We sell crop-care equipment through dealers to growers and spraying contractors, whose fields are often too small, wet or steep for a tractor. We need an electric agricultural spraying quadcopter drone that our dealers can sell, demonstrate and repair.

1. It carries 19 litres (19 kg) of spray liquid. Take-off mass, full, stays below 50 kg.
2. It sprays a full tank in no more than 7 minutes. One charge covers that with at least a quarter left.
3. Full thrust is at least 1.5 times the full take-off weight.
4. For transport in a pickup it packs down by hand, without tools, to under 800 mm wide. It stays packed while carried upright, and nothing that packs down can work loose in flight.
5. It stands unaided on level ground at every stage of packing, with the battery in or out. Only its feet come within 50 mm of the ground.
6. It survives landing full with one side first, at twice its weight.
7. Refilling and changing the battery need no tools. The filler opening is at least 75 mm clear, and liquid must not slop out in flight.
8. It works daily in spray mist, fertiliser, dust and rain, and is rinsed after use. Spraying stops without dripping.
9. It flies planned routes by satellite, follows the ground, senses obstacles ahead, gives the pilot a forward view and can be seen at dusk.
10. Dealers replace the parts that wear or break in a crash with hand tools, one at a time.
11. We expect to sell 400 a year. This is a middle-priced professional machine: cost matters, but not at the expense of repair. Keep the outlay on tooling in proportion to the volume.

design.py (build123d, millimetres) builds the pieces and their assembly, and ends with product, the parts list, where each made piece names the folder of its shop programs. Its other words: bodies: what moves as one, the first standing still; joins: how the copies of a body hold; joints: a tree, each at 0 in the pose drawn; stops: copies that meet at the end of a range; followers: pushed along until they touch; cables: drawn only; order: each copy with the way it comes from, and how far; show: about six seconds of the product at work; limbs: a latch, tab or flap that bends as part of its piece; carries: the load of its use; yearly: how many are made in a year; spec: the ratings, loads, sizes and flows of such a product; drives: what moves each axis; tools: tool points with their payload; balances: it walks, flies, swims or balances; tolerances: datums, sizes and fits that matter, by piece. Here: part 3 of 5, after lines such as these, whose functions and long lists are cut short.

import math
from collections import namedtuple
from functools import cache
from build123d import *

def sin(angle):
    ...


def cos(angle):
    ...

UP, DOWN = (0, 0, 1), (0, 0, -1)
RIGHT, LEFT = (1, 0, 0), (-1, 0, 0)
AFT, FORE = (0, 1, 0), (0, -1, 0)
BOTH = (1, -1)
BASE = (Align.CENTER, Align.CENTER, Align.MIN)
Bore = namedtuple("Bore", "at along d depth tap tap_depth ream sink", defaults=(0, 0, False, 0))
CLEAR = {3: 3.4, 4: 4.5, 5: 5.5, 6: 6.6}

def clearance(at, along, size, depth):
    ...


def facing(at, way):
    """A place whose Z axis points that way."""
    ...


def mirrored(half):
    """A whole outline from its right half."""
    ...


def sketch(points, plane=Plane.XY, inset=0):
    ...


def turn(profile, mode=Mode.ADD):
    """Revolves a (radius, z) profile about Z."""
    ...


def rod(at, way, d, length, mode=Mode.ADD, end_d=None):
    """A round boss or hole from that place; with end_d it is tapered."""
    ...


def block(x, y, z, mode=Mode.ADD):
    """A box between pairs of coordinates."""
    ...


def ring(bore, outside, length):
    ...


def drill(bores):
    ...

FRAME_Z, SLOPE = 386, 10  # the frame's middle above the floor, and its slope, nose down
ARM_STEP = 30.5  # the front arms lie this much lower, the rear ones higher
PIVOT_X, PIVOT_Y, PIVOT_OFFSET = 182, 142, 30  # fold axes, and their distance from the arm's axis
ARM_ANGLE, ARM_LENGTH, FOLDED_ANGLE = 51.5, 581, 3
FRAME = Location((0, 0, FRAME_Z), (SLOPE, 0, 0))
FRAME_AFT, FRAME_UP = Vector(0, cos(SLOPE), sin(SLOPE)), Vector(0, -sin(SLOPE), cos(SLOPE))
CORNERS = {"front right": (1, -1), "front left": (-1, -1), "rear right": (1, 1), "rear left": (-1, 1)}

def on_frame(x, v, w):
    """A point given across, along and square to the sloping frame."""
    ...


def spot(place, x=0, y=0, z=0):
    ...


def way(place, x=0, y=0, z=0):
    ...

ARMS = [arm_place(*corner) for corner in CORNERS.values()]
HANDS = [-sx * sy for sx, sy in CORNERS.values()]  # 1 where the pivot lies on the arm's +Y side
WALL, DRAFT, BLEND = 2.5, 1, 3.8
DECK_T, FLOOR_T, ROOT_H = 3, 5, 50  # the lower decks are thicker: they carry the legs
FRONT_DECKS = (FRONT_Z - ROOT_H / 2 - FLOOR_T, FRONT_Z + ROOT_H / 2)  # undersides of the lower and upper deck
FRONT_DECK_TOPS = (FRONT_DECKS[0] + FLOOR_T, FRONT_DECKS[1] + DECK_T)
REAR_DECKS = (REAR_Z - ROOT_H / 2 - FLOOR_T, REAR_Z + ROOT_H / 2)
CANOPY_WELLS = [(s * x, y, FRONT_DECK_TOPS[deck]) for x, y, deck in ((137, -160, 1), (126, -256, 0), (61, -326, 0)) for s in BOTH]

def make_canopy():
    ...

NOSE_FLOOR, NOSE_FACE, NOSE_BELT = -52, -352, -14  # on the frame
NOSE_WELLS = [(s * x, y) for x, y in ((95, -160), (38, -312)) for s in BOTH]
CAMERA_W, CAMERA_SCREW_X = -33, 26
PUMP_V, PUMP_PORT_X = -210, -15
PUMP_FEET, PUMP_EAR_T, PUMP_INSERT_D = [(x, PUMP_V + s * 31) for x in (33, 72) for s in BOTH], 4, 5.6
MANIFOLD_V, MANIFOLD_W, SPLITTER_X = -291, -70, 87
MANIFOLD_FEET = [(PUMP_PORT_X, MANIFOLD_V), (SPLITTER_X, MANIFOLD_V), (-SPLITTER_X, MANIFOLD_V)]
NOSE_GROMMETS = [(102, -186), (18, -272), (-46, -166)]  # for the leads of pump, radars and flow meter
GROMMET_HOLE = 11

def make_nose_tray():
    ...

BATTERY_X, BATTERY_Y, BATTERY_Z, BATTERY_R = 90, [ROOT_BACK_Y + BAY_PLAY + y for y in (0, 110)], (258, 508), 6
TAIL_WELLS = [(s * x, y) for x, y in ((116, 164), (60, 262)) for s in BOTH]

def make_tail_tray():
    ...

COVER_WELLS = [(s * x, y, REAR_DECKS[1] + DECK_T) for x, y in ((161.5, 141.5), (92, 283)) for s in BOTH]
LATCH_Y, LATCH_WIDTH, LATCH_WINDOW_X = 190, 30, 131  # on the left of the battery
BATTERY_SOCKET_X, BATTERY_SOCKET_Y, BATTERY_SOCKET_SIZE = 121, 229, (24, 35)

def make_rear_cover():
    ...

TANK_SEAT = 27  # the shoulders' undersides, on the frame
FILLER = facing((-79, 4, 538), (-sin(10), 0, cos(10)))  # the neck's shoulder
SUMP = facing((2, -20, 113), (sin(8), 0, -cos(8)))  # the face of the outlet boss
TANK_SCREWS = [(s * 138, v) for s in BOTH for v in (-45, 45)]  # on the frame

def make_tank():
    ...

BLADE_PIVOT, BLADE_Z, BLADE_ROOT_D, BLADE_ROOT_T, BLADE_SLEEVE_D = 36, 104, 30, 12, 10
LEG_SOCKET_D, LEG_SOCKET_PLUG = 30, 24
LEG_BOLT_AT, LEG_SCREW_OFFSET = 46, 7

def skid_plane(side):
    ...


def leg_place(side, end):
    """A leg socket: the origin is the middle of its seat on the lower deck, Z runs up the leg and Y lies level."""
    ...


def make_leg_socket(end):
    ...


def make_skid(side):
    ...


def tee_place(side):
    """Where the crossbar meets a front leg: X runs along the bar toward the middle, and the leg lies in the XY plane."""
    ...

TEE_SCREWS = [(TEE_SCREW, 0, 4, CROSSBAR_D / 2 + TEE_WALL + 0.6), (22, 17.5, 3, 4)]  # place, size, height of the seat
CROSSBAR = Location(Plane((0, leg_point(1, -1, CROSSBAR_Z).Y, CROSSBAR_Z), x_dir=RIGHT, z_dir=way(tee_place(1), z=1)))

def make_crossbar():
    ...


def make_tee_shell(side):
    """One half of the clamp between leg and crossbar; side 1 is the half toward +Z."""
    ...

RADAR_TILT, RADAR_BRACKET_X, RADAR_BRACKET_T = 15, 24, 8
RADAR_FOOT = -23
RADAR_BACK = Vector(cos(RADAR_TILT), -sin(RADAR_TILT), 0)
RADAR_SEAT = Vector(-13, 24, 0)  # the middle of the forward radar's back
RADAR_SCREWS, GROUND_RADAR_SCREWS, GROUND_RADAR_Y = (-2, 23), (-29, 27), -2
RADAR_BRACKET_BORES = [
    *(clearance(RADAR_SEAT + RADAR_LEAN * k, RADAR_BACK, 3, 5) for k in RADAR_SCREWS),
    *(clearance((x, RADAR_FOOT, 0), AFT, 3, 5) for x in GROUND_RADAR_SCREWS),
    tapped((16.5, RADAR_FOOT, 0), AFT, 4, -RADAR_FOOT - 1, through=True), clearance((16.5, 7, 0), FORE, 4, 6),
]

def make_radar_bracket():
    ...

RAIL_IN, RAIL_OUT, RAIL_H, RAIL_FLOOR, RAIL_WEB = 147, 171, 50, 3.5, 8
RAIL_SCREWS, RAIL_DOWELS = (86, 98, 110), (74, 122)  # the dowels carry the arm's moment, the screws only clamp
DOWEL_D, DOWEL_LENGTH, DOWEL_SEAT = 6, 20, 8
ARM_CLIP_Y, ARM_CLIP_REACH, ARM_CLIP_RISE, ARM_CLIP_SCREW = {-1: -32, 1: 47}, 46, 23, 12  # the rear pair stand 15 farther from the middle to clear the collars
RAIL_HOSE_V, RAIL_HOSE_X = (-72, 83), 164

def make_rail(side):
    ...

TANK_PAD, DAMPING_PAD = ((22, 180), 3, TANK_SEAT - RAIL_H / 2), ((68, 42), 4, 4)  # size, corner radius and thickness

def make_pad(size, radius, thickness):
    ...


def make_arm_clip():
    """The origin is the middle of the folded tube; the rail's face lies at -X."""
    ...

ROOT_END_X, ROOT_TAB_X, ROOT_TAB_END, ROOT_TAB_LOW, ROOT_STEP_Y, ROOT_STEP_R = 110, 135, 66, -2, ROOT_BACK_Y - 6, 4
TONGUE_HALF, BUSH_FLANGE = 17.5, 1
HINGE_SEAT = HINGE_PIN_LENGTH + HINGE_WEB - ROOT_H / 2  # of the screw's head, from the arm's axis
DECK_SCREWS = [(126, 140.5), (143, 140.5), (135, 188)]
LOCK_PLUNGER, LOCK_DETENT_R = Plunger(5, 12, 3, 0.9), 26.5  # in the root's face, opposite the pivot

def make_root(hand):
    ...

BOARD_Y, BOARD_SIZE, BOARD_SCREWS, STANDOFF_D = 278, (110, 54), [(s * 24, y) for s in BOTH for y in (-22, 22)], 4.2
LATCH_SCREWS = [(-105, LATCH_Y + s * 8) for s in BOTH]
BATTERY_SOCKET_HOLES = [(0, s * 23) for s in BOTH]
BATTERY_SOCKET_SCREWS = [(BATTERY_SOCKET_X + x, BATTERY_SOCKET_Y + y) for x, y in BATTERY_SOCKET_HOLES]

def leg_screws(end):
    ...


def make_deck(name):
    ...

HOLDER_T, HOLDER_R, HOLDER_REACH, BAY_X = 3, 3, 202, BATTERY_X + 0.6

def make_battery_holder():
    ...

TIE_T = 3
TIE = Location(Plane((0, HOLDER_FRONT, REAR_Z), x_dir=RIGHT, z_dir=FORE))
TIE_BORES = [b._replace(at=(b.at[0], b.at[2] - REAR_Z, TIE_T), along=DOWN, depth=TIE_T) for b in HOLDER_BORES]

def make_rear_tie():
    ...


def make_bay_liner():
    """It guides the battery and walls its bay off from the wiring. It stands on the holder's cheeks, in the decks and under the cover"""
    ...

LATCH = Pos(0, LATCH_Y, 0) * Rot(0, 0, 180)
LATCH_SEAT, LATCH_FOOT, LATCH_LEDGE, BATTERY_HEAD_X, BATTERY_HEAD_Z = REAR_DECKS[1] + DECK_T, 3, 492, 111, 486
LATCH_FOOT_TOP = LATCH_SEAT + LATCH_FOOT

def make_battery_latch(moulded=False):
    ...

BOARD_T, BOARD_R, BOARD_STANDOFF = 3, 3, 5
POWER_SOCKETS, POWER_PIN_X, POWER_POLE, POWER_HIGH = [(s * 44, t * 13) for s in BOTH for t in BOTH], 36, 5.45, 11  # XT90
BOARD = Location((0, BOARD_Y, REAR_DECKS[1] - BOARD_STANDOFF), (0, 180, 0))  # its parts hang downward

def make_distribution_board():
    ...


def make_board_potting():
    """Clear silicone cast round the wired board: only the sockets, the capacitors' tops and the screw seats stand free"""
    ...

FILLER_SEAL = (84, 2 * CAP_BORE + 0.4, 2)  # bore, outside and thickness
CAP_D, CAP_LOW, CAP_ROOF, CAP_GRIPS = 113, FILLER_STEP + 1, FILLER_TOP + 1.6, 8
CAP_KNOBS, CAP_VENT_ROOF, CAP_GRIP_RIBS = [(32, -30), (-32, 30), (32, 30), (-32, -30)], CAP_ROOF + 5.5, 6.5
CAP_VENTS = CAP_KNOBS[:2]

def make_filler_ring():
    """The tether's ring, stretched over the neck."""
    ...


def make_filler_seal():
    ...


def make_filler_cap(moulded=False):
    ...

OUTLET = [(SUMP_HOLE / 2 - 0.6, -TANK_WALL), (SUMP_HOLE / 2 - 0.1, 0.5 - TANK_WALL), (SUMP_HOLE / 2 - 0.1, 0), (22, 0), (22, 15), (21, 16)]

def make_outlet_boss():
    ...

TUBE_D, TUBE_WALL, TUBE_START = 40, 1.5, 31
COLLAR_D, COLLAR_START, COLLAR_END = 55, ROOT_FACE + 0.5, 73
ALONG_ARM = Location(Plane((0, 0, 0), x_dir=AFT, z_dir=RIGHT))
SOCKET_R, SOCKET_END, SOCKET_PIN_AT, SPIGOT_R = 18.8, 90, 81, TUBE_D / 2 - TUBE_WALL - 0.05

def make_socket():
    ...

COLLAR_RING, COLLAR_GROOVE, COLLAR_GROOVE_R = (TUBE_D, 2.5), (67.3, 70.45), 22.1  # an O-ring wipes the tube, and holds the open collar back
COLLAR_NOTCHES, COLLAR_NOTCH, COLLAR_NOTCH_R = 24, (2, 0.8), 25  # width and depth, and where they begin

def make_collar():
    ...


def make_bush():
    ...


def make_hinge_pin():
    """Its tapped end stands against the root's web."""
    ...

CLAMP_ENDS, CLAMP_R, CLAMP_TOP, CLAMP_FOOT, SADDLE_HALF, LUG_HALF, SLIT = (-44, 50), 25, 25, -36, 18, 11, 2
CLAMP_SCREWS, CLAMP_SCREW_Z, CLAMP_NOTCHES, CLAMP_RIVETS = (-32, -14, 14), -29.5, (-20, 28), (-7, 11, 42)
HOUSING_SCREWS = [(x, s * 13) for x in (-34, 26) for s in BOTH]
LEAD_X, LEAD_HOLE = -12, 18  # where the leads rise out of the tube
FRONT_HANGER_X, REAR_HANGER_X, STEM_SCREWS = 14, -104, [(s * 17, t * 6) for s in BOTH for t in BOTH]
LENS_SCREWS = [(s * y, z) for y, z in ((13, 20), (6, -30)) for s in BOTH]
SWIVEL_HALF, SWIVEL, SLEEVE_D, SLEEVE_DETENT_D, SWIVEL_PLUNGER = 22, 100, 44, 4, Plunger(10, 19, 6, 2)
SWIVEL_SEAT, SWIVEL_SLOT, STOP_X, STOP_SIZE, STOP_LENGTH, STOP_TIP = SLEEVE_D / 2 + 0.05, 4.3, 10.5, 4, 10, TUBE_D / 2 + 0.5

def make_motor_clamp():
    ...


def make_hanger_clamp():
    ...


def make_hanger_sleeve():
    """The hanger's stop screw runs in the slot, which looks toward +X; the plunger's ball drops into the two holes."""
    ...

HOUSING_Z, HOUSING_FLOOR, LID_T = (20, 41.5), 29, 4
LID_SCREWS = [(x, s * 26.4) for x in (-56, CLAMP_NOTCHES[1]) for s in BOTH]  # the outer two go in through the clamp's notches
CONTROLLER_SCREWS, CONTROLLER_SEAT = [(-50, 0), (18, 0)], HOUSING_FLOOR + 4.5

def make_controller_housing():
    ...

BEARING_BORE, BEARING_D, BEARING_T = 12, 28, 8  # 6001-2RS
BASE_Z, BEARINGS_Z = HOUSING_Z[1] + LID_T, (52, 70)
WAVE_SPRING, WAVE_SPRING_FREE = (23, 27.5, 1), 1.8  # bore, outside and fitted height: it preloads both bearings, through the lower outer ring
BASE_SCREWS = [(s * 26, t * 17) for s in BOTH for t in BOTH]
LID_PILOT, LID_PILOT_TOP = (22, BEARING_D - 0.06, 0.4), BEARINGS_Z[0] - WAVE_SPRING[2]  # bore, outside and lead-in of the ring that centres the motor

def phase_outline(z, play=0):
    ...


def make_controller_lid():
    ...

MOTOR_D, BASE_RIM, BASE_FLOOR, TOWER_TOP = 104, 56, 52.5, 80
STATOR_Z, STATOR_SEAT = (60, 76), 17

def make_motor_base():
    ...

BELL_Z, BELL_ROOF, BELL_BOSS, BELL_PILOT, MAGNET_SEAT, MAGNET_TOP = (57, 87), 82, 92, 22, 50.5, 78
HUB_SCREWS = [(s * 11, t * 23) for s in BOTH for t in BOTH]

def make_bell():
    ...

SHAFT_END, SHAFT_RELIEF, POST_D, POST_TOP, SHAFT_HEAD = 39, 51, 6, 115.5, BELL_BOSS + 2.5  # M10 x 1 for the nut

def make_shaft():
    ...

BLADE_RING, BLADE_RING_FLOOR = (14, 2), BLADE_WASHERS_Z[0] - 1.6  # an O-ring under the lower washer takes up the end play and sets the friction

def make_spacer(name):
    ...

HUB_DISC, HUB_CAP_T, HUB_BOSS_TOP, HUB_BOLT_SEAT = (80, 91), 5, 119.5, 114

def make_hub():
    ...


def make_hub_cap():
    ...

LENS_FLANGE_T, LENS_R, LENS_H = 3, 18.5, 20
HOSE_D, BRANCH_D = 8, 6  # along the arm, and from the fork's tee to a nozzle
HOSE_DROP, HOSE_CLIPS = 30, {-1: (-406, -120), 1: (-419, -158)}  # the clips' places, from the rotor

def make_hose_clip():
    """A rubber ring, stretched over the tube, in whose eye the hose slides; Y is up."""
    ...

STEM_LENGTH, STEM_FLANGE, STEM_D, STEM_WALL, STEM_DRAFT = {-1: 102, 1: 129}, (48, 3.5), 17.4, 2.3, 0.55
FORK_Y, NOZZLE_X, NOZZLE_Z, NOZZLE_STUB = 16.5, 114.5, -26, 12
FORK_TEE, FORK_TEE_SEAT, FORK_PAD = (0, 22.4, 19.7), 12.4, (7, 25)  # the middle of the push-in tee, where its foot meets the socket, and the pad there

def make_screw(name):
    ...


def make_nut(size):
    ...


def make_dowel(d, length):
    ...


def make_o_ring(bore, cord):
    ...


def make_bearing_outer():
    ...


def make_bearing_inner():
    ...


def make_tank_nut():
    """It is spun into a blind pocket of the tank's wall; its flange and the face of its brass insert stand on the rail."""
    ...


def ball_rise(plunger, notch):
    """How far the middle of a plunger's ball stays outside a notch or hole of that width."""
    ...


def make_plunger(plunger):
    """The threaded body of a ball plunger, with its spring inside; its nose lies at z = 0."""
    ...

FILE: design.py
def make_ball(plunger):
    with BuildPart() as ball:
        Sphere(plunger.ball / 2)
    return ball.part


def make_arm_tube():
    """Roll-wrapped carbon tube, bought cut and drilled."""
    with BuildPart() as tube:
        rod((TUBE_START, 0, 0), RIGHT, TUBE_D, ARM_LENGTH + CLAMP_ENDS[1] - TUBE_START)
        rod((0, 0, 0), RIGHT, TUBE_D - 2 * TUBE_WALL, 700, Mode.SUBTRACT)
        rod((SOCKET_PIN_AT, 0, -25), UP, 4.1, 50, Mode.SUBTRACT)
        rod((ARM_LENGTH + CLAMP_RIVETS[1], -25, 0), AFT, 3.1, 50, Mode.SUBTRACT)
        rod((ARM_LENGTH + LEAD_X, 0, 0), UP, LEAD_HOLE, 25, Mode.SUBTRACT)
    return tube.part


def make_stator():
    low, high = STATOR_Z
    with BuildPart() as stator:
        turn([(STATOR_SEAT, low), (46, low), (46, high), (28, high), (28, low + 4), (20, low + 4), (20, high), (STATOR_SEAT, high)])
        with BuildSketch(Plane.XY.offset(low - 3.5)):
            with PolarLocations(38, 36):
                Rectangle(11, 4.8)
        extrude(amount=high - low + 7)
    return stator.part


CONTROLLER_TOP, PLUG_IN = HOUSING_FLOOR + 8, 6  # plugs go so far into the controller
PHASE_LEAD_D, PHASE_LEADS, PHASE_PLUG_TOP = 3.5, (-6.5, 0, 6.5), BASE_FLOOR + 1.5
BULLET_D, SIGNAL_PLUG_D, PLUG_OUT = 7.5, 5, 11  # slim enough for every hole from the tail to the arm's end
CONTROLLER_PORTS = {"plus": (0, 4.2, BULLET_D), "minus": (0, -4.2, BULLET_D), "signal": (-5.8, 0, SIGNAL_PLUG_D), "lamp": (5.8, 0, SIGNAL_PLUG_D)}


def make_phase_plug():
    """It is soldered to the stator's three leads, and bonded into the motor's base with it."""
    with BuildPart() as plug:
        extrude(phase_outline(BASE_FLOOR), CONTROLLER_TOP - PLUG_IN + 0.5 - BASE_FLOOR)
        chamfer(plug.edges().group_by(Axis.Z)[0], 1)
        extrude(phase_outline(BASE_FLOOR, 1.5), PHASE_PLUG_TOP - BASE_FLOOR)
    return plug.part


def make_lead_plug(d):
    """A sealed, keyed plug under the controller; its shoulder lies at z = 0."""
    with BuildPart() as plug:
        turn([(0, -PLUG_OUT), (d / 2, -PLUG_OUT), (d / 2, 0), (d / 2 - 0.73, 0), (d / 2 - 0.73, PLUG_IN - 1), (d / 2 - 1.2, PLUG_IN - 0.5), (0, PLUG_IN - 0.5)])
    return plug.part


def make_magnet_ring():
    with BuildPart() as magnets:
        with BuildSketch(Plane.XY.offset(BELL_Z[0] + 1)):
            Circle(MAGNET_SEAT - 0.04)
            Circle(48.6, mode=Mode.SUBTRACT)
            with PolarLocations(47.8, 42):
                Rectangle(2.4, 5.6)
        extrude(amount=MAGNET_TOP - BELL_Z[0] - 1)
    return magnets.part


def make_motor_controller():
    """It is screwed down on thermal paste."""
    with BuildPart() as controller:
        extrude(sketch([(-74, -22, 6), (32, -22, 9), (32, 22, 9), (-74, 22, 6)], Plane.XY.offset(HOUSING_FLOOR)), CONTROLLER_TOP - HOUSING_FLOOR)
        for y in (-13, 0, 13):  # its bulk capacitors stand in the lid's hump
            rod((-66.5, y, CONTROLLER_TOP), UP, 12.5, 16)
        extrude(phase_outline(CONTROLLER_TOP, 0.4), -PLUG_IN, mode=Mode.SUBTRACT)
        for x, y, d in CONTROLLER_PORTS.values():
            rod((LEAD_X + x, y, HOUSING_FLOOR), UP, d - 1.5, PLUG_IN, Mode.SUBTRACT)
        for x, y in CONTROLLER_SCREWS:
            drill([clearance((x, y, HOUSING_FLOOR), UP, 3, 8), Bore((x, y, CONTROLLER_SEAT), UP, 6.5, 8)])
    return controller.part


def make_lamp():
    with BuildPart() as lamp:
        rod((0, 0, -5), UP, TUBE_D - 2 * TUBE_WALL - 0.1, 4.8)
        rod((0, 0, -0.2), UP, 31, 9, end_d=27)  # a reflector cup round each of its seven diodes
        for x, y in ((0, 0), *((9 * cos(60 * k), 9 * sin(60 * k)) for k in range(6))):
            rod((x, y, 3.8), UP, 4.5, 5, Mode.SUBTRACT, 8)
            rod((x, y, 3.8), UP, 3.5, 2, end_d=2)
    return lamp.part


NOZZLE_BODY, NOZZLE_CAP, NOZZLE_THREAD = 38, 24, 11
COLLET_WALL, COLLET_IN = 0.8, 4
NOZZLE_SEAL, NOZZLE_SEAL_SEAT, NOZZLE_HOSE_STOP = (BRANCH_D - 0.4, 1), NOZZLE_THREAD - COLLET_IN - 1.3, 1


def make_nozzle():
    """Nozzle body with its diaphragm anti-drip valve. Its stub is a push-in fitting: a collet grips the hose, and an O-ring below that seals it."""
    mouth = BRANCH_D / 2 + COLLET_WALL
    with BuildPart() as nozzle:
        turn([(2, -NOZZLE_BODY - 12), (7.5, -NOZZLE_BODY - 12), (7.5, -3), (12.5, -3), (12.5, -1), (7.5, -1), (7.5, 0), (NOZZLE_STUB / 2, 0),
            (NOZZLE_STUB / 2, NOZZLE_THREAD), (mouth, NOZZLE_THREAD), (mouth, NOZZLE_SEAL_SEAT), (BRANCH_D / 2, NOZZLE_SEAL_SEAT),
            (BRANCH_D / 2, NOZZLE_HOSE_STOP), (2, NOZZLE_HOSE_STOP)])
        rod((0, -10, -20), AFT, 14, 14)
        rod((0, 3, -20), AFT, 22, 11, end_d=25)
        rod((0, 14, -20), AFT, 31, 13)
        with BuildSketch(Plane.XZ.offset(-14)):
            with Locations((0, -20)):
                with PolarLocations(15.5, 8):
                    Circle(1.5)
        extrude(amount=-12)
        rod((0, 27, -20), AFT, 14, 4)
        rod((0, 0, 0), DOWN, 4, NOZZLE_BODY, Mode.SUBTRACT)
    return nozzle.part


def make_nozzle_cap():
    """Bayonet cap with its strainer and flat-fan tip."""
    top, foot = -NOZZLE_BODY, -NOZZLE_BODY - NOZZLE_CAP
    with BuildPart() as cap:
        turn([(0, foot - 4), (7, foot - 4), (8, foot), (11, foot), (11.5, foot + 5), (13.5, foot + 7), (13.5, top - 2), (12, top), (0, top)])
        with BuildSketch(Plane.XY.offset(top - 3)):
            with PolarLocations(13, 4, 45):
                RectangleRounded(6, 8, 1.5)
        extrude(amount=7 - NOZZLE_CAP)
        turn([(0, top), (7.55, top), (7.55, top - 12), (2.5, top - 12), (2.5, foot), (0.6, foot - 2.5), (0.6, foot - 4), (0, foot - 4)], Mode.SUBTRACT)
    return cap.part


FITTING_D, COLLET_D = 14, HOSE_D + 2 * COLLET_WALL
TEE_PORTS = [((19, 0, 0), RIGHT), ((-19, 0, 0), LEFT), ((0, 21, 0), AFT)]
SPLITTER_PORTS = [((-16, 0, 0), LEFT), ((16, 8, 0), RIGHT), ((16, -8, 0), RIGHT)]
FITTING_FOOT, FORK_TEE_FOOT = NOSE_FLOOR - MANIFOLD_W, FORK_TEE[1] - FORK_TEE_SEAT


def fitting_foot(length):
    rod((0, 0, 4), UP, 9, length - 4)
    rod((0, 0, length), DOWN, 3, 6.5, Mode.SUBTRACT)


def make_tee(foot, branch=HOSE_D):
    with BuildPart() as tee:
        for at, out in TEE_PORTS:
            rod(at, -Vector(out), FITTING_D, 11)
        rod((-9, 0, 0), RIGHT, FITTING_D - 2, 18)
        rod((0, 0, 0), AFT, FITTING_D - 3, 11)
        fitting_foot(foot)
        for (at, out), hose in zip(TEE_PORTS, (branch, branch, HOSE_D)):
            rod(at, -Vector(out), hose + 2 * COLLET_WALL, COLLET_IN, Mode.SUBTRACT)
        rod(TEE_PORTS[0][0], LEFT, 5.5, 2 * TEE_PORTS[0][0][0], Mode.SUBTRACT)
        rod((0, 0, 0), AFT, 5, TEE_PORTS[2][0][1], Mode.SUBTRACT)
    return tee.part


def make_splitter():
    with BuildPart() as splitter:
        for at, out in SPLITTER_PORTS:
            rod(at, -Vector(out), FITTING_D, 12)
        extrude(sketch([(-6, -6), (-2, -13, 1), (6, -13), (6, 13), (-2, 13, 1), (-6, 6)]), 5, both=True)
        fitting_foot(FITTING_FOOT)
        block((-1, 3), (-9, 9), (-2.5, 2.5), Mode.SUBTRACT)
        for at, out in SPLITTER_PORTS:
            rod(at, -Vector(out), COLLET_D, COLLET_IN, Mode.SUBTRACT)
            rod(at, -Vector(out), 5, 16, Mode.SUBTRACT)
    return splitter.part

def make_collet(hose=HOSE_D, flange=3.5):
    r = hose / 2
    with BuildPart() as collet:
        turn([(r, -COLLET_IN), (r + COLLET_WALL, -COLLET_IN), (r + COLLET_WALL, 0), (r + flange, 0), (r + flange, flange), (r, flange)])
    return collet.part


MAIN_HOSE_D, ELBOW_OUT, ELBOWS, ELBOW_THREAD = 10, 17, {"pump": 14, "sump": 28}, {"pump": 9, "sump": 18}  # ISO 14743 push-in fittings for 10 x 7.5 hose


def make_elbow(name):
    reach, spigot = ELBOWS[name], ELBOW_THREAD[name]
    with BuildPart() as elbow:
        rod((0, 0, 0), DOWN, 12, spigot)
        with BuildSketch():
            RegularPolygon(7.5, 6, major_radius=False)
        extrude(amount=5)
        rod((0, 0, 5), UP, 14, reach - 5)
        with Locations((0, 0, reach)):
            Sphere(7.6)
        rod((3, 0, reach), RIGHT, 16, ELBOW_OUT - 3)
        rod((ELBOW_OUT, 0, reach), LEFT, MAIN_HOSE_D + 2 * COLLET_WALL, COLLET_IN, Mode.SUBTRACT)
        rod((ELBOW_OUT, 0, reach), LEFT, 7.5, ELBOW_OUT, Mode.SUBTRACT)
        rod((0, 0, -spigot), UP, 8, spigot + reach + 3, Mode.SUBTRACT)
    return elbow.part


def make_vent_valve():
    """A duckbill that lets air into the tank and no liquid out; it hangs from its flange."""
    with BuildPart() as valve:
        turn([(1.5, 0), (4.7, 0), (4.7, -2), (2.5, -2), (0.8, -5), (0, -5), (0, -4.2), (1.5, -2)])
    return valve.part


def make_strainer():
    """It stands on the sump elbow's thread, and comes out of the tank with it."""
    with BuildPart() as strainer:
        turn([(4, 0), (5, 0), (5, 45), (0, 45), (0, 43), (4, 43)])
        for z in range(13, 42, 7):
            for out in (RIGHT, AFT):
                rod(Vector(0, 0, z) - Vector(out) * 6, out, 4.5, 12, Mode.SUBTRACT)
    return strainer.part


PUMP = FRAME * Pos(0, PUMP_V, NOSE_FLOOR)
PUMP_AXIS, PUMP_PORT_V, PUMP_PORT_W, METER_LENGTH = -32, 33, MANIFOLD_W - NOSE_FLOOR, 28


def make_pump():
    with BuildPart() as pump:
        block((-28, 78), (-27, 27), (-7, 0))
        extrude(sketch([(-28, -60, 5), (28, -60, 5), (26, -34), (28, -5), (-28, -5), (-26, -34)], Plane.YZ.offset(-28)), 54)
        rod((26, 0, PUMP_AXIS), RIGHT, 49, 48)
        rod((-28, 0, -26), LEFT, 26, 24)
        rod((0, 0, -60), DOWN, 6, 2.5)  # its drain screw
        for s in BOTH:
            rod((PUMP_PORT_X, 0, PUMP_PORT_W), (0, s, 0), 17, PUMP_PORT_V)
        rod((PUMP_PORT_X, PUMP_PORT_V, PUMP_PORT_W), FORE, 12, 11, Mode.SUBTRACT)
        rod((PUMP_PORT_X, -PUMP_PORT_V, PUMP_PORT_W), AFT, COLLET_D, COLLET_IN, Mode.SUBTRACT)
        rod((PUMP_PORT_X, -PUMP_PORT_V, PUMP_PORT_W), AFT, 6.5, 2 * PUMP_PORT_V, Mode.SUBTRACT)
        rod((74, 0, PUMP_AXIS), LEFT, 8.06, 20, Mode.SUBTRACT)
        for x, v in PUMP_FEET:
            rod((x, v - PUMP_V, 0), DOWN, 11, PUMP_EAR_T)
            rod((x, v - PUMP_V, 0), DOWN, CLEAR[4], PUMP_EAR_T, Mode.SUBTRACT)
    return pump.part


def make_pump_insert():
    """Pressed into the tray from inside, so that the pump's screws draw its flange onto the floor."""
    with BuildPart() as insert:
        turn([(2, 0), (PUMP_INSERT_D / 2 + 0.02, 0), (PUMP_INSERT_D / 2 + 0.02, WALL), (5, WALL), (5, 6), (2, 6)])
    return insert.part


def make_pump_rotor():
    with BuildPart() as rotor:
        rod((74.5, 0, PUMP_AXIS), RIGHT, 48, 12.5)
        rod((54.1, 0, PUMP_AXIS), RIGHT, 8, 21)
    return rotor.part


def make_flow_meter():
    with BuildPart() as meter:
        rod((0, 0, -9), UP, 12, 9)
        rod((0, 0, 0), UP, 17, METER_LENGTH)
        rod((0, -10, 11), AFT, 20, 22)
        rod((0, 0, METER_LENGTH), DOWN, 12, 11, Mode.SUBTRACT)
        rod((0, 0, -9), UP, 8, METER_LENGTH + 9, Mode.SUBTRACT)
    return meter.part


CAMERA = Location(Plane(on_frame(0, NOSE_FACE, CAMERA_W), x_dir=RIGHT, z_dir=-FRAME_AFT))
CAMERA_T, CAMERA_EYES = 12, (-35, 0, 35)


def make_camera():
    with BuildPart() as camera:
        with BuildSketch():
            SlotOverall(105, 39)
        extrude(amount=CAMERA_T)
        chamfer(camera.edges().group_by(Axis.Z)[-1], 3)
        extrude(sketch([(-31, 17), (31, 17), (26, 21), (-26, 21)]), CAMERA_T - 2)
        for x in CAMERA_EYES:
            rod((x, 0, CAMERA_T), UP, 20, 3)
            rod((x, 0, CAMERA_T), UP, 16, 3, Mode.SUBTRACT)
        for s in BOTH:
            rod((s * CAMERA_SCREW_X, 0, 0), UP, 3, 8, Mode.SUBTRACT)
    return camera.part


def make_camera_glass():
    with BuildPart() as glass:
        turn([(0, 0), (7.97, 0), (7.97, 4, 2.5), (0, 4)])
    return glass.part


RADAR_FRAME = Location(Plane(spot(CROSSBAR), x_dir=AFT, z_dir=RIGHT))
FORWARD_RADAR = Location(Plane(spot(RADAR_FRAME, *RADAR_SEAT), x_dir=RIGHT, z_dir=-way(RADAR_FRAME, *RADAR_BACK)))
GROUND_RADAR = Location(Plane(spot(RADAR_FRAME, GROUND_RADAR_Y, RADAR_FOOT), x_dir=RIGHT, z_dir=DOWN))
FORWARD_RADAR_HOLES = [(s * RADAR_BRACKET_X, k) for s in BOTH for k in RADAR_SCREWS]
GROUND_RADAR_HOLES = [(s * RADAR_BRACKET_X, GROUND_RADAR_Y - y) for s in BOTH for y in GROUND_RADAR_SCREWS]


def make_forward_radar():
    with BuildPart() as radar:
        with BuildSketch():
            RectangleRounded(66, 60, 4)
        extrude(amount=20)
        with BuildSketch(Plane.XY.offset(20)):
            RectangleRounded(66, 66, 4)
        extrude(amount=5)
        fillet(radar.edges().group_by(Axis.Z)[-1], 2)
        with BuildSketch(Plane.XY.offset(6)):
            RectangleRounded(76, 52, 5)
        extrude(amount=10)
        for s in BOTH:  # a socket's cover and a screw on each flank
            block((s * 38, s * 40), (-22, -9), (7, 15))
            rod((s * 38, 18, 11), (s, 0, 0), 4, 1)
        for x, y in FORWARD_RADAR_HOLES:
            rod((x, y, 0), UP, 3, 7, Mode.SUBTRACT)
    return radar.part


def make_ground_radar():
    with BuildPart() as radar:
        with BuildSketch():
            RectangleRounded(95, 66, 4)
        extrude(amount=19)
        fillet(radar.edges().group_by(Axis.Z)[-1], 2)
        for s in BOTH:
            block((s * 32, s * 37), (-39, 39), (0, 7))
        rod((17, 33, 5), AFT, 8, 2)
        for x, y in GROUND_RADAR_HOLES:
            rod((x, y, 0), UP, 3, 7, Mode.SUBTRACT)
    return radar.part


PLUG_SIZE, PLUG_DEPTH, PLUG_PLAY, PLUG_LEAD_IN = (13, 26), 16, 0.4, 1  # the plug's keyed nose
PLUG_BODY, PLUG_Z = (17, 32), (472, 505)
GLAND_Y, GLAND_SIZE, GLAND_TOP = 190.5, (17, 29), 499  # where the lead leaves the battery's head
BATTERY_GRIP, BATTERY_GRIP_DEPTH, BATTERY_GRIP_BAR = (110, 74), 36, (20, 11)  # a sunk handle over its centre of mass
BATTERY_SEAMS = (281, 462)  # of its foot and its head


def make_battery():
    (y0, y1), (z0, z1), middle = BATTERY_Y, BATTERY_Z, sum(BATTERY_Y) / 2
    plan = mirrored([(BATTERY_X, y0, BATTERY_R), (BATTERY_X, y1, BATTERY_R)])
    with BuildPart() as battery:
        extrude(sketch(plan, Plane.XY.offset(z0)), BATTERY_HEAD_Z - z0)
        chamfer(battery.edges().group_by(Axis.Z)[0], 3)
        for z in BATTERY_SEAMS:
            extrude(sketch(plan, Plane.XY.offset(z), -1) - sketch(plan, Plane.XY.offset(z), 0.8), 1, mode=Mode.SUBTRACT)
        for s in BOTH:
            extrude(sketch([(y0 + 22, 288, 10), (y1 - 16, 288, 10), (y1 - 16, 440, 10), (y0 + 22, 440, 10)], Plane.YZ.offset(s * BATTERY_X)), -s * 1.5,
                mode=Mode.SUBTRACT)
        extrude(sketch([(-70, 288, 10), (70, 288, 10), (70, 440, 10), (-70, 440, 10)], Plane.XZ.offset(-y1)), 1.5, mode=Mode.SUBTRACT)
        extrude(sketch(mirrored([(BATTERY_HEAD_X, y0, 12), (BATTERY_HEAD_X, y1, 4)]), Plane.XY.offset(BATTERY_HEAD_Z)), z1 - BATTERY_HEAD_Z)
        ledge = [(0, BATTERY_HEAD_Z), (3.5, LATCH_LEDGE - 1), (3.5, LATCH_LEDGE), (0, LATCH_LEDGE)]
        extrude(sketch([(-BATTERY_HEAD_X - x, z) for x, z in ledge], Plane.XZ.offset(-LATCH_Y)), LATCH_WIDTH / 2, both=True)
        out, half = GLAND_SIZE[0], GLAND_SIZE[1] / 2
        extrude(sketch([(0, -half), (out, -half, 4), (out, half, 4), (0, half)], Plane((BATTERY_HEAD_X, GLAND_Y, BATTERY_HEAD_Z + 2))),
            GLAND_TOP - BATTERY_HEAD_Z - 2)
        with BuildSketch(Plane.XY.offset(z1)):
            with Locations((0, middle)):
                RectangleRounded(*BATTERY_GRIP, 10)
        extrude(amount=-BATTERY_GRIP_DEPTH, mode=Mode.SUBTRACT)
        with BuildSketch(Plane.YZ):
            with Locations((middle, z1 - BATTERY_GRIP_BAR[1] / 2 - 0.5)):
                RectangleRounded(*BATTERY_GRIP_BAR, 4)
        extrude(amount=BATTERY_GRIP[0] / 2, both=True)
        rod((-75, y0 + 30, z1), DOWN, 16, 1, Mode.SUBTRACT)  # its on button
    return battery.part


LOOP_SECTION = (25, 12)
LOOP_PATH = [  # place, and how far the lead has turned as seen from the side
    (119.5, GLAND_Y, GLAND_TOP, 0), (115, 188.5, 520, 0), (107, 187, 541, 5), (102, 191, 562, 28), (106, 200, 574, 60), (114, 212, 578.5, 90),
    (122, 224, 575, 125), (127, 231, 564, 162), (125, 231, 545, 180), (122, 230, 524, 180), (BATTERY_SOCKET_X, BATTERY_SOCKET_Y, PLUG_Z[1], 180)]


def make_battery_lead():
    """Both poles and the bus wires in one flat sleeve."""
    with BuildPart() as loop:
        for k, (*at, turned) in enumerate(LOOP_PATH):
            ahead = Vector(LOOP_PATH[k + 1][:3]) - Vector(LOOP_PATH[k - 1][:3]) if 0 < k < len(LOOP_PATH) - 1 else Vector(UP)
            heading = Vector(ahead.X / math.hypot(ahead.Y, ahead.Z), sin(turned), cos(turned))
            with BuildSketch(Plane(at, x_dir=(0, cos(turned), -sin(turned)), z_dir=heading)):
                RectangleRounded(*LOOP_SECTION, 4)
        loft()
    return loop.part


def plug_nose(play):
    wide, long = (v / 2 + play for v in PLUG_SIZE)
    return mirrored([(wide, -long, 1.5 + play), (wide, long, 5 + play)])


def make_battery_plug():
    """Its shoulder lies at z = 0."""
    with BuildPart() as plug:
        extrude(sketch(plug_nose(0)), 0.5 - PLUG_DEPTH)
        chamfer(plug.edges().group_by(Axis.Z)[0], PLUG_LEAD_IN)
        with BuildSketch():
            RectangleRounded(*PLUG_BODY, 3)
        extrude(amount=PLUG_Z[1] - PLUG_Z[0])
        fillet(plug.edges().group_by(Axis.Z)[-1], 2)
    return plug.part


SOCKET_FOOT = (54, 3)  # length and thickness of its flange


def make_battery_socket():
    high = PLUG_Z[0] - LATCH_SEAT - 0.5
    with BuildPart() as socket:
        with BuildSketch():
            RectangleRounded(*BATTERY_SOCKET_SIZE, 3)
        extrude(amount=high)
        fillet(socket.edges().group_by(Axis.Z)[-1], 2)
        extrude(sketch(plug_nose(PLUG_PLAY), Plane.XY.offset(high)), -PLUG_DEPTH, mode=Mode.SUBTRACT)
        chamfer(socket.faces().sort_by(Axis.Z)[-1].inner_wires()[0].edges(), PLUG_LEAD_IN)
        with BuildSketch():
            RectangleRounded(BATTERY_SOCKET_SIZE[0], SOCKET_FOOT[0], 5)
        extrude(amount=SOCKET_FOOT[1])
        drill([clearance((x, y, 0), UP, 3, SOCKET_FOOT[1]) for x, y in BATTERY_SOCKET_HOLES])
    return socket.part


POWER_KEY = [(-9, 1.2), (9, 1.2, 3), (9, 9.8, 3), (-9, 9.8)]  # the keyed outline of an XT90


def make_power_socket():
    with BuildPart() as socket:
        block((-11, 11), (-10.5, 10.5), (0, POWER_HIGH))
        extrude(sketch(POWER_KEY, Plane.YZ.offset(11)), -10, mode=Mode.SUBTRACT)
    return socket.part


def make_power_plug():
    with BuildPart() as plug:
        extrude(sketch(POWER_KEY, Plane.YZ.offset(11), -0.02), -10)
        extrude(sketch([(-10.5, 0.3), (10.5, 0.3, 4), (10.5, POWER_HIGH, 4), (-10.5, POWER_HIGH)], Plane.YZ.offset(11)), 16)
    return plug.part


MODULES = {  # size, and place on the decks
    "Flight controller": ((73, 47, 18), (0, -186, FRONT_DECK_TOPS[1] + DAMPING_PAD[2])),
    "CAN hub": ((44, 56, 13), (74, -178, FRONT_DECK_TOPS[1])),
    "Radio unit": ((48, 62, 22), (-74, -178, FRONT_DECK_TOPS[1])),
    "Satellite receiver": ((44, 40, 13), (0, -241, FRONT_DECK_TOPS[1])),
    "Power module": ((54, 34, 15), (-28, -262, FRONT_DECK_TOPS[0])),
}
SMA_D, SMA_PITCH, SMA_LENGTH, SMA_SHOULDER = 6.35, 0.706, 4.5, 2  # SMA jack, 1/4-36 UNS
ANTENNA_D, ANTENNA_GRIP, ANTENNA_LENGTH, ANTENNA_SOCKET = 9, 10, 30, 5
RADIO_JACKS = [(s * 16, -23, MODULES["Radio unit"][0][2] + SMA_SHOULDER) for s in BOTH]  # their shoulders, ahead of the fins


def make_module(name):
    """A sealed module, with a row of keyed, gasketed sockets on its back face."""
    wide, long, high = MODULES[name][0]
    with BuildPart() as module:
        with BuildSketch():
            RectangleRounded(wide, long, 4)
        extrude(amount=high)
        chamfer(module.edges().group_by(Axis.Z)[-1], 1)
        with Locations((0, long / 2, high / 2)):
            with GridLocations(9, 0, int(wide // 11), 1):
                Box(7, 2, 5, mode=Mode.SUBTRACT)
        if name == "Radio unit":  # its cooling fins and antenna jacks
            with Locations((0, 0, high)):
                with GridLocations(5, 0, 7, 1):
                    Box(2, 32, 5, align=BASE)
            for jack in RADIO_JACKS:
                rod(jack, DOWN, ANTENNA_D, SMA_SHOULDER)
                rod(jack, UP, SMA_D, SMA_LENGTH)
    return module.part


def make_antenna():
    """A quarter-wave stub under the plastic canopy; the radio's case is its ground plane."""
    r = ANTENNA_D / 2
    with BuildPart() as antenna:
        turn([(0, 0), (r, 0), (r, ANTENNA_GRIP), (r - 1, ANTENNA_LENGTH, 2), (0, ANTENNA_LENGTH)])
        rod((0, 0, 0), UP, SMA_D, ANTENNA_SOCKET, Mode.SUBTRACT)
    return antenna.part


def make_grommet():
    with BuildPart() as grommet:
        r = GROMMET_HOLE / 2
        turn([(r - 1, -1.5), (r + 1, -1.5), (r + 1, 0), (r, 0), (r, WALL), (r + 1, WALL), (r + 1, WALL + 1.5), (r - 1, WALL + 1.5)])
    return grommet.part


def make_rail_clip():
    """A P-clip under the rail: the origin is its screw's seat on the rail, and the hose lies at +X."""
    with BuildPart() as clip:
        with BuildSketch(Plane.XZ):
            with Locations((10, -6)):
                Circle(6)
            with Locations((3, -0.75)):
                Rectangle(14, 1.5)
            with Locations((10, -6)):
                Circle(HOSE_D / 2, mode=Mode.SUBTRACT)
        extrude(amount=4.5, both=True)
        rod((0, 0, 0), DOWN, CLEAR[3], 1.5, Mode.SUBTRACT)
    return clip.part


# ---------------------------------------------------------------- places

HOME = Location()
OVER, ROUND = Rot(180, 0, 0), Rot(0, 0, 180)
ENDS = [sy for _, sy in CORNERS.values()]
HINGES = [arm * (HOME if hand > 0 else OVER) for arm, hand in zip(ARMS, HANDS)]  # Y toward the pivot
PIVOTS = [Pos(spot(hinge, y=PIVOT_OFFSET)) for hinge in HINGES]
MOTORS = [arm * Pos(ARM_LENGTH, 0, 0) for arm in ARMS]
ROTORS = [motor * Rot(0, 0, 90 - 2.5 * hand) for motor, hand in zip(MOTORS, HANDS)]
BLADES = [[rotor * half * Pos(BLADE_PIVOT, 0, BLADE_Z) for half in (HOME, ROUND)] for rotor in ROTORS]
LENSES = [motor * Pos(CLAMP_ENDS[1], 0, 0) * ALONG_ARM for motor in MOTORS]
SWIVELS = [motor * Pos(REAR_HANGER_X, 0, 0) * (HOME if hand < 0 else ROUND) for motor, hand in zip(MOTORS[2:], HANDS[2:])]
HANGERS = [motor * Pos(FRONT_HANGER_X if end < 0 else REAR_HANGER_X, 0, CLAMP_FOOT - STEM_LENGTH[end]) * (HOME if hand > 0 else ROUND)
    for motor, hand, end in zip(MOTORS, HANDS, ENDS)]
FORK_TEES = [hanger * Location(Plane(FORK_TEE, x_dir=RIGHT, z_dir=FORE)) for hanger in HANGERS]
NOZZLES = [hanger * Pos(s * NOZZLE_X, FORK_Y, NOZZLE_Z) for hanger in HANGERS for s in BOTH]
LEGS = [leg_place(side, end) for side, end in CORNERS.values()]
TEES = [tee_place(side) for side in BOTH]
BRACKETS = [RADAR_FRAME * Pos(0, 0, s * RADAR_BRACKET_X) for s in BOTH]
ARM_CLIPS = [Pos(sx * (RAIL_OUT + ARM_CLIP_REACH), ARM_CLIP_Y[sy], FRAME_Z + sy * ARM_STEP) * (HOME if sx > 0 else ROUND) * (HOME if sy < 0 else OVER)
    for sx, sy in CORNERS.values()]
RAIL_CLIPS = [FRAME * Pos(s * (RAIL_HOSE_X - 10), v, -RAIL_H / 2) * (HOME if s > 0 else ROUND) for s in BOTH for v in RAIL_HOSE_V]
MANIFOLD_TEE = FRAME * Pos(*MANIFOLD_FEET[0], MANIFOLD_W)
SPLITTERS = [FRAME * Pos(x, v, MANIFOLD_W) * (HOME if x > 0 else ROUND) for x, v in MANIFOLD_FEET[1:]]
METER = PUMP * Location(Plane((PUMP_PORT_X, PUMP_PORT_V, PUMP_PORT_W), x_dir=LEFT, z_dir=AFT))
PUMP_ELBOW = PUMP * Location(Plane((PUMP_PORT_X, PUMP_PORT_V + METER_LENGTH, PUMP_PORT_W), x_dir=DOWN, z_dir=AFT))
SUMP_ELBOW = Location(Plane(spot(SUMP, z=OUTLET[-1][1]), x_dir=FORE, z_dir=way(SUMP, z=1)))
PUMP_OUTLET = PUMP * facing((PUMP_PORT_X, -PUMP_PORT_V, PUMP_PORT_W), FORE)
ELBOW_MOUTHS = [place * facing((ELBOW_OUT, 0, ELBOWS[name]), RIGHT) for place, name in ((PUMP_ELBOW, "pump"), (SUMP_ELBOW, "sump"))]
POWER_PLACES = [BOARD * Pos(x, y, BOARD_T) * (HOME if x > 0 else ROUND) for x, y in POWER_SOCKETS]
BATTERY_SOCKET = Pos(BATTERY_SOCKET_X, BATTERY_SOCKET_Y, LATCH_SEAT)


def mouths(place, ports):
    return [place * facing(at, out) for at, out in ports]


def heads(places, points, out):
    """Screws whose heads bear at those points and look that way, at each of the places."""
    return [place * facing(point, out) for place in places for point in points]


DECK_SEATS = [[(s * x, end * y, decks[upper] + upper * DECK_T) for end, decks in ((-1, FRONT_DECKS), (1, REAR_DECKS)) for x, y in DECK_SCREWS for s in BOTH]
    for upper in (0, 1)]
SCREWS = {  # name: size, places
    "Rail screw": ("ISO7380 M6x20", [facing(on_frame(s * ROOT_TAB_X, end * v, 0), (-s, 0, 0)) for s in BOTH for end in BOTH for v in RAIL_SCREWS]),
    "Lower deck screw": ("ISO7380 M5x12", heads([HOME], DECK_SEATS[0], DOWN)),
    "Upper deck screw": ("ISO7380 M5x12", heads([HOME], DECK_SEATS[1], UP)),
    "Holder screw": ("ISO7380 M5x16", heads([TIE], [b.at for b in TIE_BORES if not b.ream], UP)),
    "Leg screw": ("ISO4762 M5x12", heads([Pos(0, 0, FLOOR_T)], leg_screws(-1) + leg_screws(1), UP)),
    "Hinge screw": ("ISO4762 M3x8", [pivot * facing((0, 0, -end * HINGE_SEAT), (0, 0, -end)) for pivot, end in zip(PIVOTS, ENDS)]),
    "Skid bolt": ("ISO7380 M5x40", [leg * facing((0, s * LEG_SOCKET_D / 2, -LEG_BOLT_AT), (0, s, 0)) for leg, s in zip(LEGS, (-1, 1, 1, -1))]),
    "Crossbar bolt": ("ISO7380 M4x35", [tee * facing((*TEE_SCREWS[0][:2], s * TEE_SCREWS[0][3]), (0, 0, s)) for tee, s in zip(TEES, (-1, 1))]),
    "Tee bolt": ("ISO4762 M3x14", [tee * facing((*TEE_SCREWS[1][:2], s * TEE_SCREWS[1][3]), (0, 0, s)) for tee, s in zip(TEES, (-1, 1))]),
    "Bracket screw": ("ISO4762 M4x20", heads(BRACKETS, [RADAR_BRACKET_BORES[-1].at], AFT)),
    "Forward radar screw": ("ISO4762 M3x10", heads([FORWARD_RADAR], [(x, y, -5) for x, y in FORWARD_RADAR_HOLES], DOWN)),
    "Ground radar screw": ("ISO4762 M3x10", heads([GROUND_RADAR], [(x, y, -5) for x, y in GROUND_RADAR_HOLES], DOWN)),
    "Arm clip screw": ("ISO7380 M4x8", heads(ARM_CLIPS, [(4 - ARM_CLIP_REACH, s * ARM_CLIP_SCREW, ARM_CLIP_RISE) for s in BOTH], RIGHT)),
    "Rail clip screw": ("ISO7380 M3x5", heads(RAIL_CLIPS, [(0, 0, -1.5)], DOWN)),
    "Tank screw": ("ISO4762 M6x16", heads([FRAME], [(x, v, RAIL_H / 2 - 3) for x, v in TANK_SCREWS], DOWN)),
    "Canopy screw": ("ISO4762 M3x6", heads([Pos(0, 0, WALL)], CANOPY_WELLS, UP)),
    "Cover ear screw": ("ISO4762 M3x10", heads([Pos(0, 0, WALL)], COVER_WELLS[:2], UP)),
    "Cover screw": ("ISO4762 M3x6", heads([Pos(0, 0, WALL)], COVER_WELLS[2:], UP)),
    "Tray screw": ("ISO7380 M3x6", heads([Pos(0, 0, FRONT_DECKS[0] - WALL)], NOSE_WELLS, DOWN) + heads([Pos(0, 0, REAR_DECKS[0] - WALL)], TAIL_WELLS, DOWN)),
    "Board screw": ("ISO4762 M3x10", heads([BOARD], [(x, y, BOARD_T) for x, y in BOARD_SCREWS], UP)),
    "Latch screw": ("ISO4762 M3x6", heads([Pos(0, 0, LATCH_FOOT_TOP)], LATCH_SCREWS, UP)),
    "Battery socket screw": ("ISO4762 M3x6", heads([Pos(0, 0, LATCH_SEAT + SOCKET_FOOT[1])], BATTERY_SOCKET_SCREWS, UP)),
    "Pump screw": ("ISO4762 M4x10", heads([FRAME], [(x, v, NOSE_FLOOR - PUMP_EAR_T) for x, v in PUMP_FEET], DOWN)),
    "Fitting screw": ("ISO7380 M3x8", heads([FRAME], [(x, v, NOSE_FLOOR + WALL) for x, v in MANIFOLD_FEET], UP)),
    "Camera screw": ("ISO7380 M3x8", heads([CAMERA], [(s * CAMERA_SCREW_X, 0, -WALL) for s in BOTH], DOWN)),
    "Clamp screw": ("ISO4762 M4x20", heads(MOTORS, [(x, -LUG_HALF, CLAMP_SCREW_Z) for x in CLAMP_SCREWS], FORE)),
    "Key screw": ("ISO7380 M3x8", [motor * facing((CLAMP_RIVETS[1], s * CLAMP_R, 0), (0, s, 0)) for motor in MOTORS for s in BOTH]),
    "Stop screw": (f"ISO4762 M{STOP_SIZE}x{STOP_LENGTH}", heads(SWIVELS, [(STOP_X, 0, -STOP_TIP - STOP_LENGTH)], DOWN)),
    "Controller screw": ("ISO4762 M3x8", heads(MOTORS, [(x, y, CONTROLLER_SEAT) for x, y in CONTROLLER_SCREWS], UP)),
    "Housing screw": ("ISO10642 M4x10", heads(MOTORS, [(x, y, HOUSING_FLOOR) for x, y in HOUSING_SCREWS], UP)),
    "Lid screw": ("ISO4762 M3x25", heads(MOTORS, [(x, y, HOUSING_Z[0]) for x, y in LID_SCREWS], DOWN)),
    "Motor screw": ("ISO7380 M4x10", heads(MOTORS, [(x, y, HOUSING_Z[1]) for x, y in BASE_SCREWS], DOWN)),
    "Hub screw": ("ISO4762 M4x8", heads(ROTORS, [(x, y, HUB_DISC[1]) for x, y in HUB_SCREWS], UP)),
    "Blade bolt": ("ISO4762 M6x25", heads(ROTORS, [(s * BLADE_PIVOT, 0, HUB_BOLT_SEAT) for s in BOTH], UP)),
    "Lens screw": ("ISO7380 M3x8", heads(LENSES, [(x, y, LENS_FLANGE_T) for x, y in LENS_SCREWS], UP)),
    "Fork screw": ("ISO4762 M3x30", heads(HANGERS, [(0, -FORK_TEE_SEAT, FORK_TEE[2])], FORE)),
    "Stem screw": ("ISO4762 M3x10", [hanger * facing((x, y, STEM_LENGTH[end] - STEM_FLANGE[1]), DOWN) for hanger, end in zip(HANGERS, ENDS)
        for x, y in STEM_SCREWS]),
}


def screws(name):
    size, places = SCREWS[name]
    return [place * make_screw(size) for place in places]


def nuts(bolt, size, grip):
    return [place * Pos(0, 0, -grip) * OVER * make_nut(size) for place in SCREWS[bolt][1]]


def at_each(places, piece, shift=HOME):
    return [place * shift * piece for place in places]


COLLETS = [*(mouths(tee, TEE_PORTS)[2] for tee in FORK_TEES), *mouths(MANIFOLD_TEE, TEE_PORTS), *(m for y in SPLITTERS for m in mouths(y, SPLITTER_PORTS)),
    PUMP_OUTLET]
BRANCH_COLLETS = [m for tee in FORK_TEES for m in mouths(tee, TEE_PORTS[:2])]
# A plunger's ball sits in its notch pressed in by this share of its stroke; Z points into the notch.
BALL_PRESSED = 0.3
LOCK_BALLS = heads(HINGES, [(COLLAR_START - ball_rise(LOCK_PLUNGER, COLLAR_NOTCH[0]), -LOCK_DETENT_R, 0)], RIGHT)
SWIVEL_BALLS = heads(SWIVELS, [(0, 0, -SLEEVE_D / 2 - ball_rise(SWIVEL_PLUNGER, SLEEVE_DETENT_D))], UP)
LOCK_NOSE, SWIVEL_NOSE = (Pos(0, 0, p.ball / 2 - (1 - BALL_PRESSED) * p.stroke) for p in (LOCK_PLUNGER, SWIVEL_PLUNGER))
SLEEVES = [swivel * Location(Plane((0, 0, 0), x_dir=(0, sin(SWIVEL / 2), -cos(SWIVEL / 2)), z_dir=RIGHT)) for swivel in SWIVELS]
LEAD_PLUGS = {d: [motor * Pos(LEAD_X + x, y, HOUSING_FLOOR) for motor in MOTORS for x, y, size in CONTROLLER_PORTS.values() if size == d]
    for d in (BULLET_D, SIGNAL_PLUG_D)}
RAIL_PINS = [facing(on_frame(s * ROOT_TAB_X, end * v, 0), (s, 0, 0)) for s, end in CORNERS.values() for v in RAIL_DOWELS]
TIE_PINS = [TIE * Pos(*b.at[:2], -HOLDER_T - DOWEL_SEAT) for b in TIE_BORES if b.ream]
TIE_PIN_LENGTH = DOWEL_SEAT + HOLDER_T + TIE_T
SOCKET_PINS = [hinge * facing((SOCKET_PIN_AT, 0, s * (TUBE_D / 2 - 0.15)), (0, 0, -s)) for hinge in HINGES for s in BOTH]
HINGE_PINS = [pivot * facing((0, 0, end * ROOT_H / 2), (0, 0, -end)) for pivot, end in zip(PIVOTS, ENDS)]
CLIP_TURN = 16  # the rear arms' outer hose clips lead the hose past the hanger's lug
HOSE_CLIP_PLACES = [[motor * Pos(x, 0, 0) * Rot(hand * CLIP_TURN * n * (end > 0), 0, 0) for n, x in enumerate(HOSE_CLIPS[end])]
    for motor, hand, end in zip(MOTORS, HANDS, ENDS)]
BUSHES = [pivot * half * Pos(0, 0, TONGUE_HALF) for pivot in PIVOTS for half in (HOME, OVER)]
BEARINGS = [motor * Pos(0, 0, z) for motor in MOTORS for z in BEARINGS_Z]
ALL_BLADES = [blade for pair in BLADES for blade in pair]

if __name__ == "__main__":
    assembly = Compound(children=[
        FRAME * make_rail(1),  # Right rail-1
        FRAME * make_rail(-1),  # Left rail-1
        *at_each(HINGES[0::2], make_root(1)),  # Right root
        *at_each(HINGES[1::2], make_root(-1)),  # Left root
        Pos(0, 0, FRONT_DECKS[0]) * make_deck("front lower"),  # Front lower deck-1
        Pos(0, 0, FRONT_DECKS[1]) * make_deck("front upper"),  # Front upper deck-1
        Pos(0, 0, REAR_DECKS[0]) * make_deck("rear lower"),  # Rear lower deck-1
        Pos(0, 0, REAR_DECKS[1]) * make_deck("rear upper"),  # Rear upper deck-1
        HOME * make_battery_holder(),  # Battery holder-1
        TIE * make_rear_tie(),  # Rear tie-1
        *at_each(RAIL_PINS, make_dowel(DOWEL_D, DOWEL_LENGTH)),  # Rail dowel
        *at_each(TIE_PINS, make_dowel(DOWEL_D, TIE_PIN_LENGTH)),  # Tie dowel
        HOME * make_bay_liner(),  # Bay liner-1
        HOME * make_canopy(),  # Canopy-1
        HOME * make_nose_tray(),  # Nose tray-1

        HOME * make_rear_cover(),  # Rear cover-1
        HOME * make_tail_tray(),  # Tail tray-1
        *at_each(ARM_CLIPS, make_arm_clip()),  # Arm clip
        *at_each(RAIL_CLIPS, make_rail_clip()),  # Rail clip
        *at_each(LEGS[:2], make_leg_socket(-1)),  # Front leg socket
        *at_each(LEGS[2:], make_leg_socket(1)),  # Rear leg socket
        skid_plane(1).location * make_skid(1),  # Right skid-1
        skid_plane(-1).location * make_skid(-1),  # Left skid-1
        CROSSBAR * make_crossbar(),  # Crossbar-1
        *at_each(TEES, make_tee_shell(1)),  # Tee shell A
        *at_each(TEES, make_tee_shell(-1)),  # Tee shell B
        *at_each(BRACKETS, make_radar_bracket()),  # Radar bracket
        FORWARD_RADAR * make_forward_radar(),  # Forward radar-1
        GROUND_RADAR * make_ground_radar(),  # Ground radar-1
        CAMERA * make_camera(),  # Camera-1
        *at_each([CAMERA * Pos(x, 0, CAMERA_T) for x in CAMERA_EYES], make_camera_glass()),  # Camera glass
        HOME * make_tank(),  # Tank-1
        *at_each([FRAME * Pos(s * (RAIL_IN + RAIL_OUT) / 2, 0, RAIL_H / 2) for s in BOTH], make_pad(*TANK_PAD)),  # Tank pad
        *at_each([FRAME * Pos(x, v, TANK_SEAT) for x, v in TANK_SCREWS], make_tank_nut()),  # Tank nut
        FILLER * make_filler_ring(),  # Filler ring-1
        FILLER * make_filler_cap(),  # Filler cap-1
        FILLER * Pos(0, 0, CAP_ROOF - FILLER_SEAL[2]) * make_filler_seal(),  # Filler seal-1
        *at_each([FILLER * Pos(x, y, CAP_VENT_ROOF) for x, y in CAP_VENTS], make_vent_valve()),  # Vent valve
        SUMP * make_outlet_boss(),  # Outlet boss-1
        SUMP_ELBOW * Pos(0, 0, -ELBOW_THREAD["sump"]) * OVER * make_strainer(),  # Strainer-1
        SUMP_ELBOW * make_elbow("sump"),  # Sump elbow-1
        PUMP_ELBOW * make_elbow("pump"),  # Pump elbow-1
        *at_each(ELBOW_MOUTHS, make_collet(MAIN_HOSE_D)),  # Main collet
        METER * make_flow_meter(),  # Flow meter-1
        PUMP * make_pump(),  # Pump-1
        *at_each([FRAME * Pos(x, v, NOSE_FLOOR) for x, v in PUMP_FEET], make_pump_insert()),  # Pump insert
        PUMP * make_pump_rotor(),  # Pump rotor-1
        MANIFOLD_TEE * make_tee(FITTING_FOOT),  # Manifold tee-1
        *at_each(SPLITTERS, make_splitter()),  # Splitter
        *at_each(COLLETS, make_collet()),  # Collet
        *at_each([FRAME * Pos(x, v, NOSE_FLOOR) for x, v in NOSE_GROMMETS], make_grommet()),  # Grommet
        HOME * make_battery(),  # Battery-1
        HOME * make_battery_lead(),  # Battery lead-1
        Pos(BATTERY_SOCKET_X, BATTERY_SOCKET_Y, PLUG_Z[0]) * make_battery_plug(),  # Battery plug-1
        LATCH * make_battery_latch(),  # Battery latch-1
        BATTERY_SOCKET * make_battery_socket(),  # Battery socket-1
        BOARD * make_distribution_board(),  # Distribution board-1
        BOARD * make_board_potting(),  # Board potting-1
        *at_each([BOARD * Pos(x, y, -BOARD_STANDOFF - DECK_T) for x, y in BOARD_SCREWS], ring(3, STANDOFF_D, BOARD_STANDOFF + DECK_T)),  # Standoff
        *at_each(POWER_PLACES, make_power_socket()),  # Power socket
        *at_each(POWER_PLACES, make_power_plug()),  # Power plug
        Pos(MODULES["Flight controller"][1]) * Pos(0, 0, -DAMPING_PAD[2]) * make_pad(*DAMPING_PAD),  # Damping pad-1
        Pos(MODULES["Flight controller"][1]) * make_module("Flight controller"),  # Flight controller-1
        Pos(MODULES["CAN hub"][1]) * make_module("CAN hub"),  # CAN hub-1
        Pos(MODULES["Radio unit"][1]) * make_module("Radio unit"),  # Radio unit-1
        *at_each([Pos(MODULES["Radio unit"][1]) * Pos(jack) for jack in RADIO_JACKS], make_antenna()),  # Antenna
        Pos(MODULES["Satellite receiver"][1]) * make_module("Satellite receiver"),  # Satellite receiver-1
        Pos(MODULES["Power module"][1]) * make_module("Power module"),  # Power module-1
        *at_each(HINGE_PINS, make_hinge_pin()),  # Hinge pin
        *at_each(HINGES, make_socket(), ALONG_ARM),  # Tube socket
        *at_each(BUSHES, make_bush()),  # Hinge bush
        *at_each(HINGES, make_collar(), ALONG_ARM),  # Lock collar
        *at_each(HINGES, make_o_ring(*COLLAR_RING), ALONG_ARM * Pos(0, 0, sum(COLLAR_GROOVE) / 2)),  # Collar ring
        *at_each(LOCK_BALLS, make_plunger(LOCK_PLUNGER), LOCK_NOSE),  # Lock plunger
        *at_each(LOCK_BALLS, make_ball(LOCK_PLUNGER)),  # Lock ball
        *at_each(SOCKET_PINS, make_dowel(4, 6)),  # Socket pin
        *at_each(ARMS[:2], make_arm_tube()),  # Front arm tube
        *at_each(ARMS[2:], make_arm_tube()),  # Rear arm tube
        *at_each([place for pair in HOSE_CLIP_PLACES for place in pair], make_hose_clip(), ALONG_ARM),  # Hose clip
        *at_each(MOTORS, make_motor_clamp()),  # Motor clamp
        *at_each(SLEEVES, make_hanger_sleeve()),  # Hanger sleeve
        *at_each(SWIVELS, make_hanger_clamp()),  # Hanger clamp
        *at_each(SWIVEL_BALLS, make_plunger(SWIVEL_PLUNGER), SWIVEL_NOSE),  # Hanger plunger
        *at_each(SWIVEL_BALLS, make_ball(SWIVEL_PLUNGER)),  # Hanger ball
        *at_each(MOTORS, make_controller_housing()),  # Controller housing
        *at_each(MOTORS, make_motor_controller()),  # Motor controller
        *at_each(MOTORS, make_controller_lid()),  # Controller lid
        *at_each(MOTORS, make_motor_base()),  # Motor base
        *at_each(MOTORS, make_phase_plug()),  # Phase plug
        *at_each(LEAD_PLUGS[BULLET_D], make_lead_plug(BULLET_D)),  # Bullet plug
        *at_each(LEAD_PLUGS[SIGNAL_PLUG_D], make_lead_plug(SIGNAL_PLUG_D)),  # Signal plug
        *at_each(MOTORS, make_stator()),  # Stator
        *at_each(BEARINGS, make_bearing_outer()),  # Bearing outer ring
        *at_each(BEARINGS, make_bearing_inner()),  # Bearing inner ring
        *at_each(MOTORS, ring(*WAVE_SPRING), Pos(0, 0, LID_PILOT_TOP)),  # Wave washer
        *at_each(BEARINGS[0::2], make_spacer("inner"), Pos(0, 0, BEARING_T)),  # Inner spacer
        *at_each(BEARINGS[1::2], make_spacer("bell"), Pos(0, 0, BEARING_T)),  # Bell spacer
        *at_each(ROTORS, make_shaft()),  # Motor shaft
        *at_each(ROTORS, make_nut(10), Pos(0, 0, BEARINGS_Z[0]) * OVER),  # Shaft nut
        *at_each(ROTORS, make_bell()),  # Motor bell
        *at_each(ROTORS, make_magnet_ring()),  # Magnet ring
        *at_each(ROTORS, make_hub()),  # Hub
        *at_each(ROTORS, make_spacer("hub"), Pos(0, 0, SHAFT_HEAD)),  # Hub post
        *at_each(ROTORS, make_hub_cap()),  # Hub cap
        *at_each(ALL_BLADES, make_spacer("blade"), Pos(0, 0, BLADE_RING_FLOOR - BLADE_Z)),  # Blade sleeve
